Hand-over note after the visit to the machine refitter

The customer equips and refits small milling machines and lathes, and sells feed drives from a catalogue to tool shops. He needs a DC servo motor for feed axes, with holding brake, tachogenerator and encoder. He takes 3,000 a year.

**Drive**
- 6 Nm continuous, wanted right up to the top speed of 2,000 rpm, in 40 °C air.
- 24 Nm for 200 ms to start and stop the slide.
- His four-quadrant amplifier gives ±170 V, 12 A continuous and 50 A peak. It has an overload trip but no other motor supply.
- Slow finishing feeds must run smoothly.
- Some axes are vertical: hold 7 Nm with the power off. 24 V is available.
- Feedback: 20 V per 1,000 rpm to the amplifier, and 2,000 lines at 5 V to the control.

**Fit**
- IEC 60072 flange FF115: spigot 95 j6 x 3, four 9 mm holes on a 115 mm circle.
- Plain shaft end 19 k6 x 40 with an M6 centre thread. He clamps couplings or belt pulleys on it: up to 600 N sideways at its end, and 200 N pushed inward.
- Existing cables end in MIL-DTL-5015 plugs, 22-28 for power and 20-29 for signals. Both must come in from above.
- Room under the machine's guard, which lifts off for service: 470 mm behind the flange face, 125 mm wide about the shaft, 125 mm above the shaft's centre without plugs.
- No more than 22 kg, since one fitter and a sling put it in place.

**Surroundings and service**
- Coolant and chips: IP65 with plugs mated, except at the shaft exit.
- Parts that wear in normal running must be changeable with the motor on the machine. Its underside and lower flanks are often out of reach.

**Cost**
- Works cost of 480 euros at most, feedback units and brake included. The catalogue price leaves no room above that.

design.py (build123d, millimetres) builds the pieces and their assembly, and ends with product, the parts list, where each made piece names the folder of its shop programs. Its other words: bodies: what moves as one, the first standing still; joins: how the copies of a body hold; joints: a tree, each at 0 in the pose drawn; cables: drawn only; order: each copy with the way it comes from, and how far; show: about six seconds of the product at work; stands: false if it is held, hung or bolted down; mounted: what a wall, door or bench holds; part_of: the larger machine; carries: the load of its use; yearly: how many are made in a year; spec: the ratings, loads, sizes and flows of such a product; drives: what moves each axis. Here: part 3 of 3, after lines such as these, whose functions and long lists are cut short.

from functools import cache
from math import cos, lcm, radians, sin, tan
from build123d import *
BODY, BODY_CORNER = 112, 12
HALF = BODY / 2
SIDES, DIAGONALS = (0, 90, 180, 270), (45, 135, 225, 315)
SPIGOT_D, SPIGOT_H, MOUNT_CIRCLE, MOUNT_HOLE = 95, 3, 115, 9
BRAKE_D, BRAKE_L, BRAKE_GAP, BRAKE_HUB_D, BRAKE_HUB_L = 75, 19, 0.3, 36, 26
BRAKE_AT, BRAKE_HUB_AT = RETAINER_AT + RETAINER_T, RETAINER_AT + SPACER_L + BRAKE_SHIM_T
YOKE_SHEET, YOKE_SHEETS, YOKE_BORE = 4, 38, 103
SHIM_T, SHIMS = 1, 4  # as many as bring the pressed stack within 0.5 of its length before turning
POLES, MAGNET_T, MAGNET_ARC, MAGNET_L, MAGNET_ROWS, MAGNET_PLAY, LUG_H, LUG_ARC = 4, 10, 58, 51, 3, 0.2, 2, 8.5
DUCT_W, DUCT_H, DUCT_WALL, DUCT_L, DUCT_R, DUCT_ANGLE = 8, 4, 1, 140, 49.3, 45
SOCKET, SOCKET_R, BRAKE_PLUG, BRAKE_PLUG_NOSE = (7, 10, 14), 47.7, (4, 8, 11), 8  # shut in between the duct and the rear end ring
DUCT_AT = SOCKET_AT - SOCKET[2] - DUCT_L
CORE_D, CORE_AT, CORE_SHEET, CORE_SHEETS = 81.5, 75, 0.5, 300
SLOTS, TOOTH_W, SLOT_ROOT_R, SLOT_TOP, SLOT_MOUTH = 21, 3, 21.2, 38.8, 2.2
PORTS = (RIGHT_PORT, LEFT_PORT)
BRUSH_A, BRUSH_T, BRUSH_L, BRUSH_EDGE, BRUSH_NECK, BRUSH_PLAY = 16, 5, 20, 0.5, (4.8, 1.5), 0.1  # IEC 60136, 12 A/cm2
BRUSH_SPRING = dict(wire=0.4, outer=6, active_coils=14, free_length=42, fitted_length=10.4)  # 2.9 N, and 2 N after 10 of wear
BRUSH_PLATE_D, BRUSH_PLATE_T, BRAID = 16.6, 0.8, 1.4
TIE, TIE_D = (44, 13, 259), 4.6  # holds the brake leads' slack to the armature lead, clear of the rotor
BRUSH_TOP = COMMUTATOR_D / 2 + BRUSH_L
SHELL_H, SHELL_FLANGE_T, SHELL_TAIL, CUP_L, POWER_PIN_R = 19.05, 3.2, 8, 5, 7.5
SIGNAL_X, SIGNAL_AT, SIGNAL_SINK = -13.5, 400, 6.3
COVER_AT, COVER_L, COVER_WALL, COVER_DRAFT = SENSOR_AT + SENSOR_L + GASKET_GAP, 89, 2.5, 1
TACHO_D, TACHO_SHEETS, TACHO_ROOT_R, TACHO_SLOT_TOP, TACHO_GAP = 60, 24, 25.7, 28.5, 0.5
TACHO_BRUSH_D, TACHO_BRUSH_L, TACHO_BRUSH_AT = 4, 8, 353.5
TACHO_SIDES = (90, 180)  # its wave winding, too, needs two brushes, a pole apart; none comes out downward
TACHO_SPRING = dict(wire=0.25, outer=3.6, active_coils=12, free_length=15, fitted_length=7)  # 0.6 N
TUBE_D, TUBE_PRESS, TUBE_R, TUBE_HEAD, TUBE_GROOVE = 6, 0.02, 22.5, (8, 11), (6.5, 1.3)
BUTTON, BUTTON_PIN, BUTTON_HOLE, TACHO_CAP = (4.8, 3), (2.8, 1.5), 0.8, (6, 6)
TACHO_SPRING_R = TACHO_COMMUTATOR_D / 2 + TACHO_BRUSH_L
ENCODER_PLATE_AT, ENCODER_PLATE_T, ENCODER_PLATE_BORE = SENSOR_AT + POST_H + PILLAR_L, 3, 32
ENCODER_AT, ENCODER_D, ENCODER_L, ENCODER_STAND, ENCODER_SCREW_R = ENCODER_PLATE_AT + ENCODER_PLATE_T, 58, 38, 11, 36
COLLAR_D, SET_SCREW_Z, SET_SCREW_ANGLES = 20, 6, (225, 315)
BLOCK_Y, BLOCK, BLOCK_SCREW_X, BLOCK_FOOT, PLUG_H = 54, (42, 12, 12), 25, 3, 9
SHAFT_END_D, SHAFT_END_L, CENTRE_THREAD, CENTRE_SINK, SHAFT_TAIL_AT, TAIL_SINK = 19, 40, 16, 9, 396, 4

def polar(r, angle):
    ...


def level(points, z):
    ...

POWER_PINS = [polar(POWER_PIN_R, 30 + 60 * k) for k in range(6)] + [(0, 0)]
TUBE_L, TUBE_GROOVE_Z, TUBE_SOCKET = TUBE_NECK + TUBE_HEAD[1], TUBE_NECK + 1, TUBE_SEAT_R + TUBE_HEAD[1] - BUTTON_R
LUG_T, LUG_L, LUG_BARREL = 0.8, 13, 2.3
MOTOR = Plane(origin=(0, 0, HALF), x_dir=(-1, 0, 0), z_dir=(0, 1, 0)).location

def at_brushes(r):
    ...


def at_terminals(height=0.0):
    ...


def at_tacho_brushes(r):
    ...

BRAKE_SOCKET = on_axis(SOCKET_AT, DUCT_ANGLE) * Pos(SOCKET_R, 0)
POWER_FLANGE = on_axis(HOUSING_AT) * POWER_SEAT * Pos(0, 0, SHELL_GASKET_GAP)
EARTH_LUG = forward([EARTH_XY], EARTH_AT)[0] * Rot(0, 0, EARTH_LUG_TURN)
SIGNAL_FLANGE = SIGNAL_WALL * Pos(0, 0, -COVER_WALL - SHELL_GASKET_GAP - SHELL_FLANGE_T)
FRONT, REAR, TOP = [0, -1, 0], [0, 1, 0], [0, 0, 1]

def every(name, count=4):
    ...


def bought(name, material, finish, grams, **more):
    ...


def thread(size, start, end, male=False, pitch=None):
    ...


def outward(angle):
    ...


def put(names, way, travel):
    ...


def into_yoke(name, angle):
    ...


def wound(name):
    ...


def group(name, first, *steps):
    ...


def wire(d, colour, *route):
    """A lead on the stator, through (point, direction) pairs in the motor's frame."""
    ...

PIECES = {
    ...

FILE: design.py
    "Power screw": {"bought": "ISO7380 M3x10", "finish": "blackened steel"},
    "Signal screw": bought("raised countersunk screw ISO 7047 M3 x 8", "steel", "blackened steel", 0.5, threads=[thread(3, [0, 0, -1.7], [0, 0, -8], True)]),
    "Terminal screw": {"bought": "ISO4762 M3x8"},
    "Tacho cap": {"bought": f"ISO4026 M{TACHO_CAP[0]}x{TACHO_CAP[1]}"},
    "Encoder screw": {"bought": "ISO7380 M3x4"},
    "Set screw": {"bought": "ISO4026 M3x4"},
}

YOKE_STACK, CORE_STACK, TACHO_STACK = every("Yoke sheet", YOKE_SHEETS), every("Armature sheet", CORE_SHEETS), every("Tacho sheet", TACHO_SHEETS)
LINERS, WEDGES, MAGNETS = every("Slot liner", SLOTS), every("Slot wedge", SLOTS), every("Field magnet", 4 * MAGNET_ROWS)
TACHO_LINERS, WRAPS = every("Tacho liner", SLOTS), ["Front insulating wrap-1", "Rear insulating wrap-1"]
CORNERS, BRUSHES, TACHO_BRUSHES = ([(k + 1, outward(a)) for k, a in enumerate(angles)] for angles in (DIAGONALS, [a for a, _ in PORTS], TACHO_SIDES))

ROTOR = ["Shaft-1", "Seal sleeve-1", "Front bearing inner-1", "Brake spacer-1", "Brake shim-1", "Key-1", "Brake disc-1", "Core ring-1",
         *every("End insulator", 2), *CORE_STACK, *WRAPS, *LINERS, *WEDGES, "Armature winding-1", *every("End band", 2), "Commutator-1",
         "Commutator hub-1", "Rear bearing inner-1", "Rear circlip-1", "Tolerance ring-1", "Tacho hub-1", *TACHO_STACK, "Tacho winding-1",
         *every("Tacho insulator", 2), *TACHO_LINERS, "Tacho commutator-1", "Encoder shaft-1", *every("Set screw", 2)]

# Screws and studs, but for the earth and terminal screws and the caps, go in with thread locker, which also seals the receptacles'
# screw holes; both yoke seats take liquid sealant. Neither is drawn
JOINS = [
    *[[name, "Shaft-1", "press"] for name in ("Seal sleeve-1", "Front bearing inner-1", "Core ring-1", *CORE_STACK, "Commutator hub-1",
                                              "Rear bearing inner-1", "Tolerance ring-1")],
    *[[name, "Armature winding-1", "glue"] for name in (*WRAPS, *LINERS, *WEDGES, *every("End band", 2))],  # the resin bonds the core too
    ["Armature winding-1", "Commutator-1", "solder"],  # coil ends in the risers
    *[[name, "Tacho hub-1", "press"] for name in ("Tolerance ring-1", *TACHO_STACK, "Tacho commutator-1")],
    *[[name, "Tacho winding-1", "glue"] for name in TACHO_LINERS],
    ["Tacho winding-1", "Tacho commutator-1", "solder"],
    ["Shaft seal-1", "Front shield-1", "press"],
    ["Dowel-1", "Front end ring-1", "press"],
    ["Dowel-2", "Rear end ring-1", "press"],
    # Magnets and duct are glued to every sheet that they cross
    ["Lead duct-1", YOKE_STACK[YOKE_SHEETS // 2], "glue"],
    *[[name, YOKE_STACK[int((k // 4 + 0.5) * MAGNET_L / YOKE_SHEET)], "glue"] for k, name in enumerate(MAGNETS)],
    ["Brake socket-1", YOKE_STACK[-2], "glue"],
    *[[f"Brush sleeve-{k}", f"Brush box-{k}", "overmould"] for k, _ in BRUSHES],
    *[[f"Brush sleeve-{k}", "Brush housing-1", "glue"] for k, _ in BRUSHES],  # epoxy, which also seals the port
    *[[name, "Tacho field ring-1", "glue"] for name in every("Tacho magnet")],
    *[[name, "Tacho carrier-1", "press"] for name in every("Tacho holder", 2)],
    # The plugs are held by their contact springs, and pulled by hand
    ["Brake plug-1", "Brake socket-1", "press"],
    ["Harness plug-1", "Terminal block-1", "press"],
]

ORDER = [
    group("armature", "Shaft-1",
          *[put(name, FRONT, 270) for name in ("End insulator-1", *CORE_STACK, "End insulator-2", "Core ring-1")],  # pressed on as one pack
          put(LINERS, FRONT, 270),
          put(["Commutator-1", "Commutator hub-1"], REAR, 150),  # skimmed and undercut on the finished armature
          *map(wound, WRAPS),
          wound("Armature winding-1"),
          put(WEDGES, FRONT, 270),
          wound("End band-1"),
          wound("End band-2"),
          put(["Rear bearing inner-1", "Rear bearing outer-1"], REAR, 100),
          put("Rear circlip-1", REAR, 90),
          put("Tolerance ring-1", REAR, 70),  # sprung into its groove; from here on the armature stands on its tail
          put("Key-1", TOP, 40),
          put("Brake disc-1", FRONT, 100),
          put("Brake shim-1", FRONT, 75),
          put("Brake spacer-1", FRONT, 75)),
    group("yoke", "Front end ring-1",
          *[put(name, REAR, 20) for name in (*YOKE_STACK, *every("Yoke shim", SHIMS), "Rear end ring-1")],
          put(every("Rivet"), FRONT, 180),  # the second head is closed afterwards
          # The riveted yoke is resin-bonded and set on a mandrel in its bore, where both seats and spigots are turned
          *[into_yoke(name, SIDES[k % 4]) for k, name in enumerate(MAGNETS)],
          into_yoke("Lead duct-1", DUCT_ANGLE),
          put("Dowel-1", FRONT, 20),
          put("Dowel-2", REAR, 20)),
    *[group(f"brush holder {k}", f"Brush box-{k}", put(f"Brush sleeve-{k}", way, 25)) for k, way in BRUSHES],  # moulded on
    *[group(f"brush {k}", f"Brush-{k}", put(f"Brush spring-{k}", way, 15), put(f"Brush plate-{k}", way, 5)) for k, way in BRUSHES],

    group("brush housing", "Brush housing-1",
          *[put(f"@brush holder {k}", way, 50) for k, way in BRUSHES],
          put("Power gasket-1", TOP, 20),
          put(["Power receptacle-1", "Power contacts-1"], TOP, 30),  # wired on the bench; lugs and plug go through its hole
          put(every("Power screw"), TOP, 35),
          put(["Earth lug-1", *every("Brush lug", 2)], FRONT, 65),
          put(["Earth washer-1", *every("Terminal washer", 2)], FRONT, 65),
          put(["Earth screw-1", *every("Terminal screw", 2)], FRONT, 75),
          {"put": ["Cable tie-1"], "in_place": "tied"},
          put("Wave washer-1", FRONT, 95),
          put(every("Stud"), FRONT, 25)),
    group("tacho rotor", "Tacho hub-1",
          *[put(name, REAR, 40) for name in (*TACHO_STACK, "Tacho insulator-2")],
          put("Tacho insulator-1", FRONT, 10),
          put([*TACHO_LINERS, "Tacho commutator-1"], REAR, 40),
          wound("Tacho winding-1")),
    group("tacho field", "Tacho field ring-1", put(every("Tacho magnet"), REAR, 30)),
    group("tacho carrier", "Tacho carrier-1", *[put(f"Tacho holder-{k}", way, 25) for k, way in TACHO_BRUSHES]),
    *[group(f"tacho brush {k}", f"Tacho brush-{k}", put(f"Tacho spring-{k}", way, 10), put(f"Tacho button-{k}", way, 5)) for k, way in TACHO_BRUSHES],
    group("cover", "Cover-1",
          {"put": ["Signal gasket-1"], "path": [[0, 0, -25], [0, -90, 0]]},
          {"put": ["Signal receptacle-1", "Signal contacts-1"], "path": [[0, -25 * tan(radians(COVER_DRAFT)), -25], [0, -90, 0]]},
          put(every("Signal screw"), [0, sin(radians(COVER_DRAFT)), cos(radians(COVER_DRAFT))], 25)),
    group("front shield", "Front shield-1",
          put("Shaft seal-1", FRONT, 20),
          put(["Front bearing inner-1", "Front bearing outer-1"], REAR, 60),
          put("Retainer-1", REAR, 50),
          put("Brake body-1", REAR, 45),
          put(every("Face washer"), FRONT, 15),
          put(every("Face screw"), FRONT, 45)),  # brake and retainer lie open, each on its pilot
    group("field", "@yoke",
          put("@front shield", FRONT, 25),  # the brake's leads are drawn taut through the duct in the empty bore, and clicked into their socket
          into_yoke("Brake socket-1", DUCT_ANGLE)),
    {"put": ["@armature"]},  # upright, with the shaft's tail on the anvil of the press
    put("@field", FRONT, 280),  # shield on top, on a guided slide that holds the yoke until the nuts are tight
    put("Seal sleeve-1", FRONT, 55),  # drives the bearing's inner ring home ahead of it, so that the balls take none of the force
    put("Brake plug-1", REAR, 20),  # while the brush housing stands 30 off
    put("@brush housing", REAR, 360),
    *[{"put": [f"Nut-{k}"], "path": [[0, -12, 0], [30 * v for v in way]]} for k, way in CORNERS],
    *[put(name, way, 55) for k, way in BRUSHES for name in (f"@brush {k}", f"Cap O ring-{k}", f"Brush cap-{k}")],
    put("Housing gasket-1", REAR, 100),
    put("Sensor housing-1", REAR, 100),
    put(every("Housing screw"), REAR, 110),
    put("@tacho rotor", REAR, 85),  # with the shaft's drive end on the anvil, and the flange clear of it
    put("@tacho field", REAR, 85),
    put(every("Clamp washer"), REAR, 80),
    put(every("Clamp screw"), REAR, 85),
    put("@tacho carrier", REAR, 60),
    put(every("Carrier washer", 2), REAR, 55),
    put(every("Carrier screw", 2), REAR, 60),  # tightened once the brushes are in and set to neutral
    *[put(name, way, 80) for k, way in TACHO_BRUSHES for name in (f"@tacho brush {k}", f"Tacho cap-{k}")],
    put(every("Pillar"), REAR, 85),
    put("Encoder plate-1", REAR, 40),
    put(every("Plate screw"), REAR, 45),
    put(["Encoder-1", "Encoder shaft-1"], REAR, 40),
    put(every("Encoder screw", 2), REAR, 60),
    *[put(f"Set screw-{k + 1}", outward(a), 70) for k, a in enumerate(SET_SCREW_ANGLES)],
    put("Terminal block-1", REAR, 55),
    put(every("Block screw", 2), REAR, 60),
    put("Harness plug-1", REAR, 50),
    put("Cover gasket-1", REAR, 85),
    put("@cover", REAR, 85),
    put(every("Cover screw"), REAR, 105),
]

AFT, FORE, RISE, FALL, LEFT, RIGHT = (0, 0, 1), (0, 0, -1), (0, 1, 0), (0, -1, 0), (1, 0, 0), (-1, 0, 0)
POWER_WIRE, BRAKE_WIRE, TACHO_WIRE, PIGTAIL, SCREENED = 2.8, 1.5, 1.2, 0.5, 4.5  # outside diameters
BRAKE_LEAD_R, SLACK_R, SLACK_AT = 44, 40, 416
TACHO_PIN_R, BLOCK_ENTRY = TUBE_R + TUBE_GROOVE_Z + TUBE_GROOVE[1] / 2, (BLOCK_Y + BLOCK[1] / 2, ENCODER_AT + BLOCK[2] / 2)


def spot(place):
    """A place of the product, in the motor's frame."""
    return tuple((MOTOR.inverse() * place).position)


def around(r, station, start, end):
    """Points and directions on an arc about the motor's axis."""
    angles = [start + (end - start) * k / 4 for k in range(5)]
    return [((*polar(r, a), station), (*polar(1, a + (90 if end > start else -90)), 0)) for a in angles]


def passing(place, point, direction):
    """A point and a direction of a placed piece, in the motor's frame."""
    at = Vector(spot(place * Pos(point)))
    return tuple(at), tuple((Vector(spot(place * Pos(point) * Pos(direction))) - at).normalized())


def braid(d, place, length, r, turns):
    """From a brush's top, coiled inside its spring with the slack that the brush may wear."""
    count = round(4 * turns)
    rise = length / (count + 1)
    coil = [((*polar(r, 90 * k), (k + 0.5) * rise), (*polar(1.6 * r, 90 * k + 90), rise)) for k in range(count + 1)]
    return wire(d, "copper", *[passing(place, *pair) for pair in (((0, 0, -0.5), AFT), *coil, ((0, 0, length + 0.5), AFT))])


def into_lug(place):
    return passing(place, (0, -LUG_L, LUG_BARREL), RISE)


def brake_lead(side, colour):
    angle = DUCT_ANGLE + 1.5 * side
    run = [(DUCT_R, DUCT_AT + DUCT_L), (DUCT_R, DUCT_AT), (BRAKE_LEAD_R + 1, BRAKE_AT + BRAKE_L + 5), (BRAKE_LEAD_R, BRAKE_AT + 16)]
    return wire(BRAKE_WIRE, colour, *[((*polar(r, angle), station), FORE) for r, station in run],
                ((*polar(BRAKE_D / 2, angle), BRAKE_AT + BRAKE_L / 2), (*polar(-1, angle), 0)))


def brake_tail(cup, side, colour):
    """From the receptacle to the plug, in a loop along the wall."""
    x, y, z = TIE[0] + 0.9 * side, TIE[1], TIE[2] - 1.2
    return wire(BRAKE_WIRE, colour, (cup, FALL), ((x - 7, y + 15, z - 4), (0.5, -0.8, 0.3)), ((x, y, z), FALL), ((x + 2, y - 9, z - 6), FORE),
                ((x + 2, y - 1, z - 12), RISE), ((x - 5, y + 14, z - 14), (-0.6, 0.8, -0.2)), passing(BRAKE_SOCKET, (0, -1.5 * side, BRAKE_PLUG[2]), FORE))


CUPS = [spot(POWER_FLANGE * Pos(x, y, -SHELL_TAIL - CUP_L)) for x, y in POWER_PINS]
TACHO_PINS = level([polar(TACHO_PIN_R, a) for a in TACHO_SIDES], TACHO_BRUSH_AT + TUBE_GROOVE[0] / 2)

# Rails, fuses, drivers and the I2t overload trip stand in the machine's cabinet; the leads end at the two receptacles.
#   Armature, +-170 V, 9.9 A and 43 A for 200 ms, from the four-quadrant servo amplifier: power receptacle, 2.5 mm2 to the brush boxes.
#   Brake, 24 V 0.75 A, from the amplifier's brake relay: power receptacle, keyed plug, 0.5 mm2 between two magnets.
#   Protective earth: power receptacle, 2.5 mm2 to a screw of its own.
#   Tachogenerator, +-40 V 3 mA, to the amplifier's speed input: terminal block, harness, signal receptacle.
#   Encoder, 5 V 0.2 A from the control, and tracks A, B and Z to its counter: terminal block, harness, signal receptacle.
#   The stop button brakes at the current limit, then opens the armature contactor and the brake relay, so that the brake engages.
CABLES = [
    wire(POWER_WIRE, "red plastic", (CUPS[5], FALL), ((38, 29, 260), (0.45, -0.9, 0)), ((*TIE[:2], TIE[2] + 0.9), (0.1, -1, 0)),
         ((46, 1, 271), (0, -0.2, 1)), into_lug(at_terminals()[1])),
    wire(POWER_WIRE, "blue plastic", (CUPS[2], FALL), ((12, 37, 253), (-1, 0, 0.3)), ((1, 41, 262), (-0.7, 0.2, 0.7)), into_lug(at_terminals()[0])),
    wire(POWER_WIRE, "#9bc53d plastic", (CUPS[3], FALL), ((17, 37, 267), (-0.4, 0, 0.9)), ((10, 42, 281), (-0.6, 0.4, 0.7)), into_lug(EARTH_LUG)),
    *[braid(BRAID, place, BRUSH_SPRING["fitted_length"] - BRUSH_NECK[1], 1.6, 1.5) for place in at_brushes(BRUSH_TOP + BRUSH_NECK[1])],
    *[lead for cup, side, colour in ((CUPS[0], 1, "brown plastic"), (CUPS[1], -1, "white plastic"))
      for lead in (brake_tail(cup, side, colour), brake_lead(-side, colour))],
    *[braid(PIGTAIL, place, TACHO_SPRING["fitted_length"] - BUTTON_PIN[1], 1, 1) for place in at_tacho_brushes(TACHO_SPRING_R)],
    wire(TACHO_WIRE, "red plastic", (TACHO_PINS[0], RIGHT), ((-9, 44, TACHO_BRUSH_AT + 3), RISE), ((-8, 69, ENCODER_PLATE_AT), AFT),
         ((-8, *BLOCK_ENTRY), FALL)),
    wire(TACHO_WIRE, "blue plastic", (TACHO_PINS[1], RISE), ((-20, 56, TACHO_BRUSH_AT + 1), (0.5, 0.9, 0)), ((-15, 69, ENCODER_PLATE_AT), AFT),
         ((-14, *BLOCK_ENTRY), FALL)),
    wire(SCREENED, "grey plastic", ((ENCODER_D / 2, 0, SIGNAL_AT + 5), LEFT), ((46, 17, SIGNAL_AT + 2), (0, 0.9, -0.4)),
         ((44, 58, BLOCK_ENTRY[1] + 3), (0, 0.95, -0.3)), ((27, 76, BLOCK_ENTRY[1]), RIGHT), ((11, *BLOCK_ENTRY), FALL)),
    # The harness lies in one turn round the encoder, so that the cover comes off far enough to pull the plug
    wire(SCREENED, "grey plastic", ((8, BLOCK_Y, ENCODER_AT + BLOCK[2] + PLUG_H), AFT), *around(SLACK_R, SLACK_AT, 40, -200),
         (spot(SIGNAL_FLANGE * Pos(0, 0, -SHELL_TAIL - CUP_L)), RISE)),
]

product = {
    "name": "DC servo motor 6 Nm with brake, tachogenerator and encoder",
    "yearly": 3000,
    "pieces": PIECES,
    "bodies": {"stator": ["Front shield-1"], "rotor": ROTOR},
    "joins": JOINS,
    "joints": [{"name": "shaft", "type": "hinge", "on": "stator", "moves": "rotor", "at": [0, 0, HALF], "axis": REAR}],
    # All twelve magnets act on the winding
    "drives": [{"joint": "shaft", "by": ["Field magnet-5", "Armature winding-1"], "rated": 6, "peak": 24, "speed": 12000, "brake": True}],
    "cables": CABLES,
    "order": ORDER,
    "show": [{"move": {"shaft": 90}, "seconds": 1}, {"move": {"shaft": 1080}, "seconds": 2.5, "steady": True}, {"move": {"shaft": 0}, "seconds": 2.5}],
    "carries": [{"on": ["Shaft-1"], "newtons": 600}],
    "spec": {"size": [BODY, 460, None], "mates": [["Front shield-1", f"PCD {MOUNT_CIRCLE}"]],
             "volts": 170, "watts": 1680,  # the rail times the rated current; at 2000 rpm it takes 1200 W for good, and gives 1050
             "ip": 65,  # with both plugs mated, and except at the shaft
             "grams": 19500,
             "loads": [{"joint": "shaft", "newton_metres": 24}, {"on": "Shaft-1", "newtons": 200, "way": REAR, "at": [0, -SHAFT_END_L, HALF]}]},
    "stands": False,
    "mounted": ["Front shield-1"],
    "part_of": "machine tool feed axis",
}
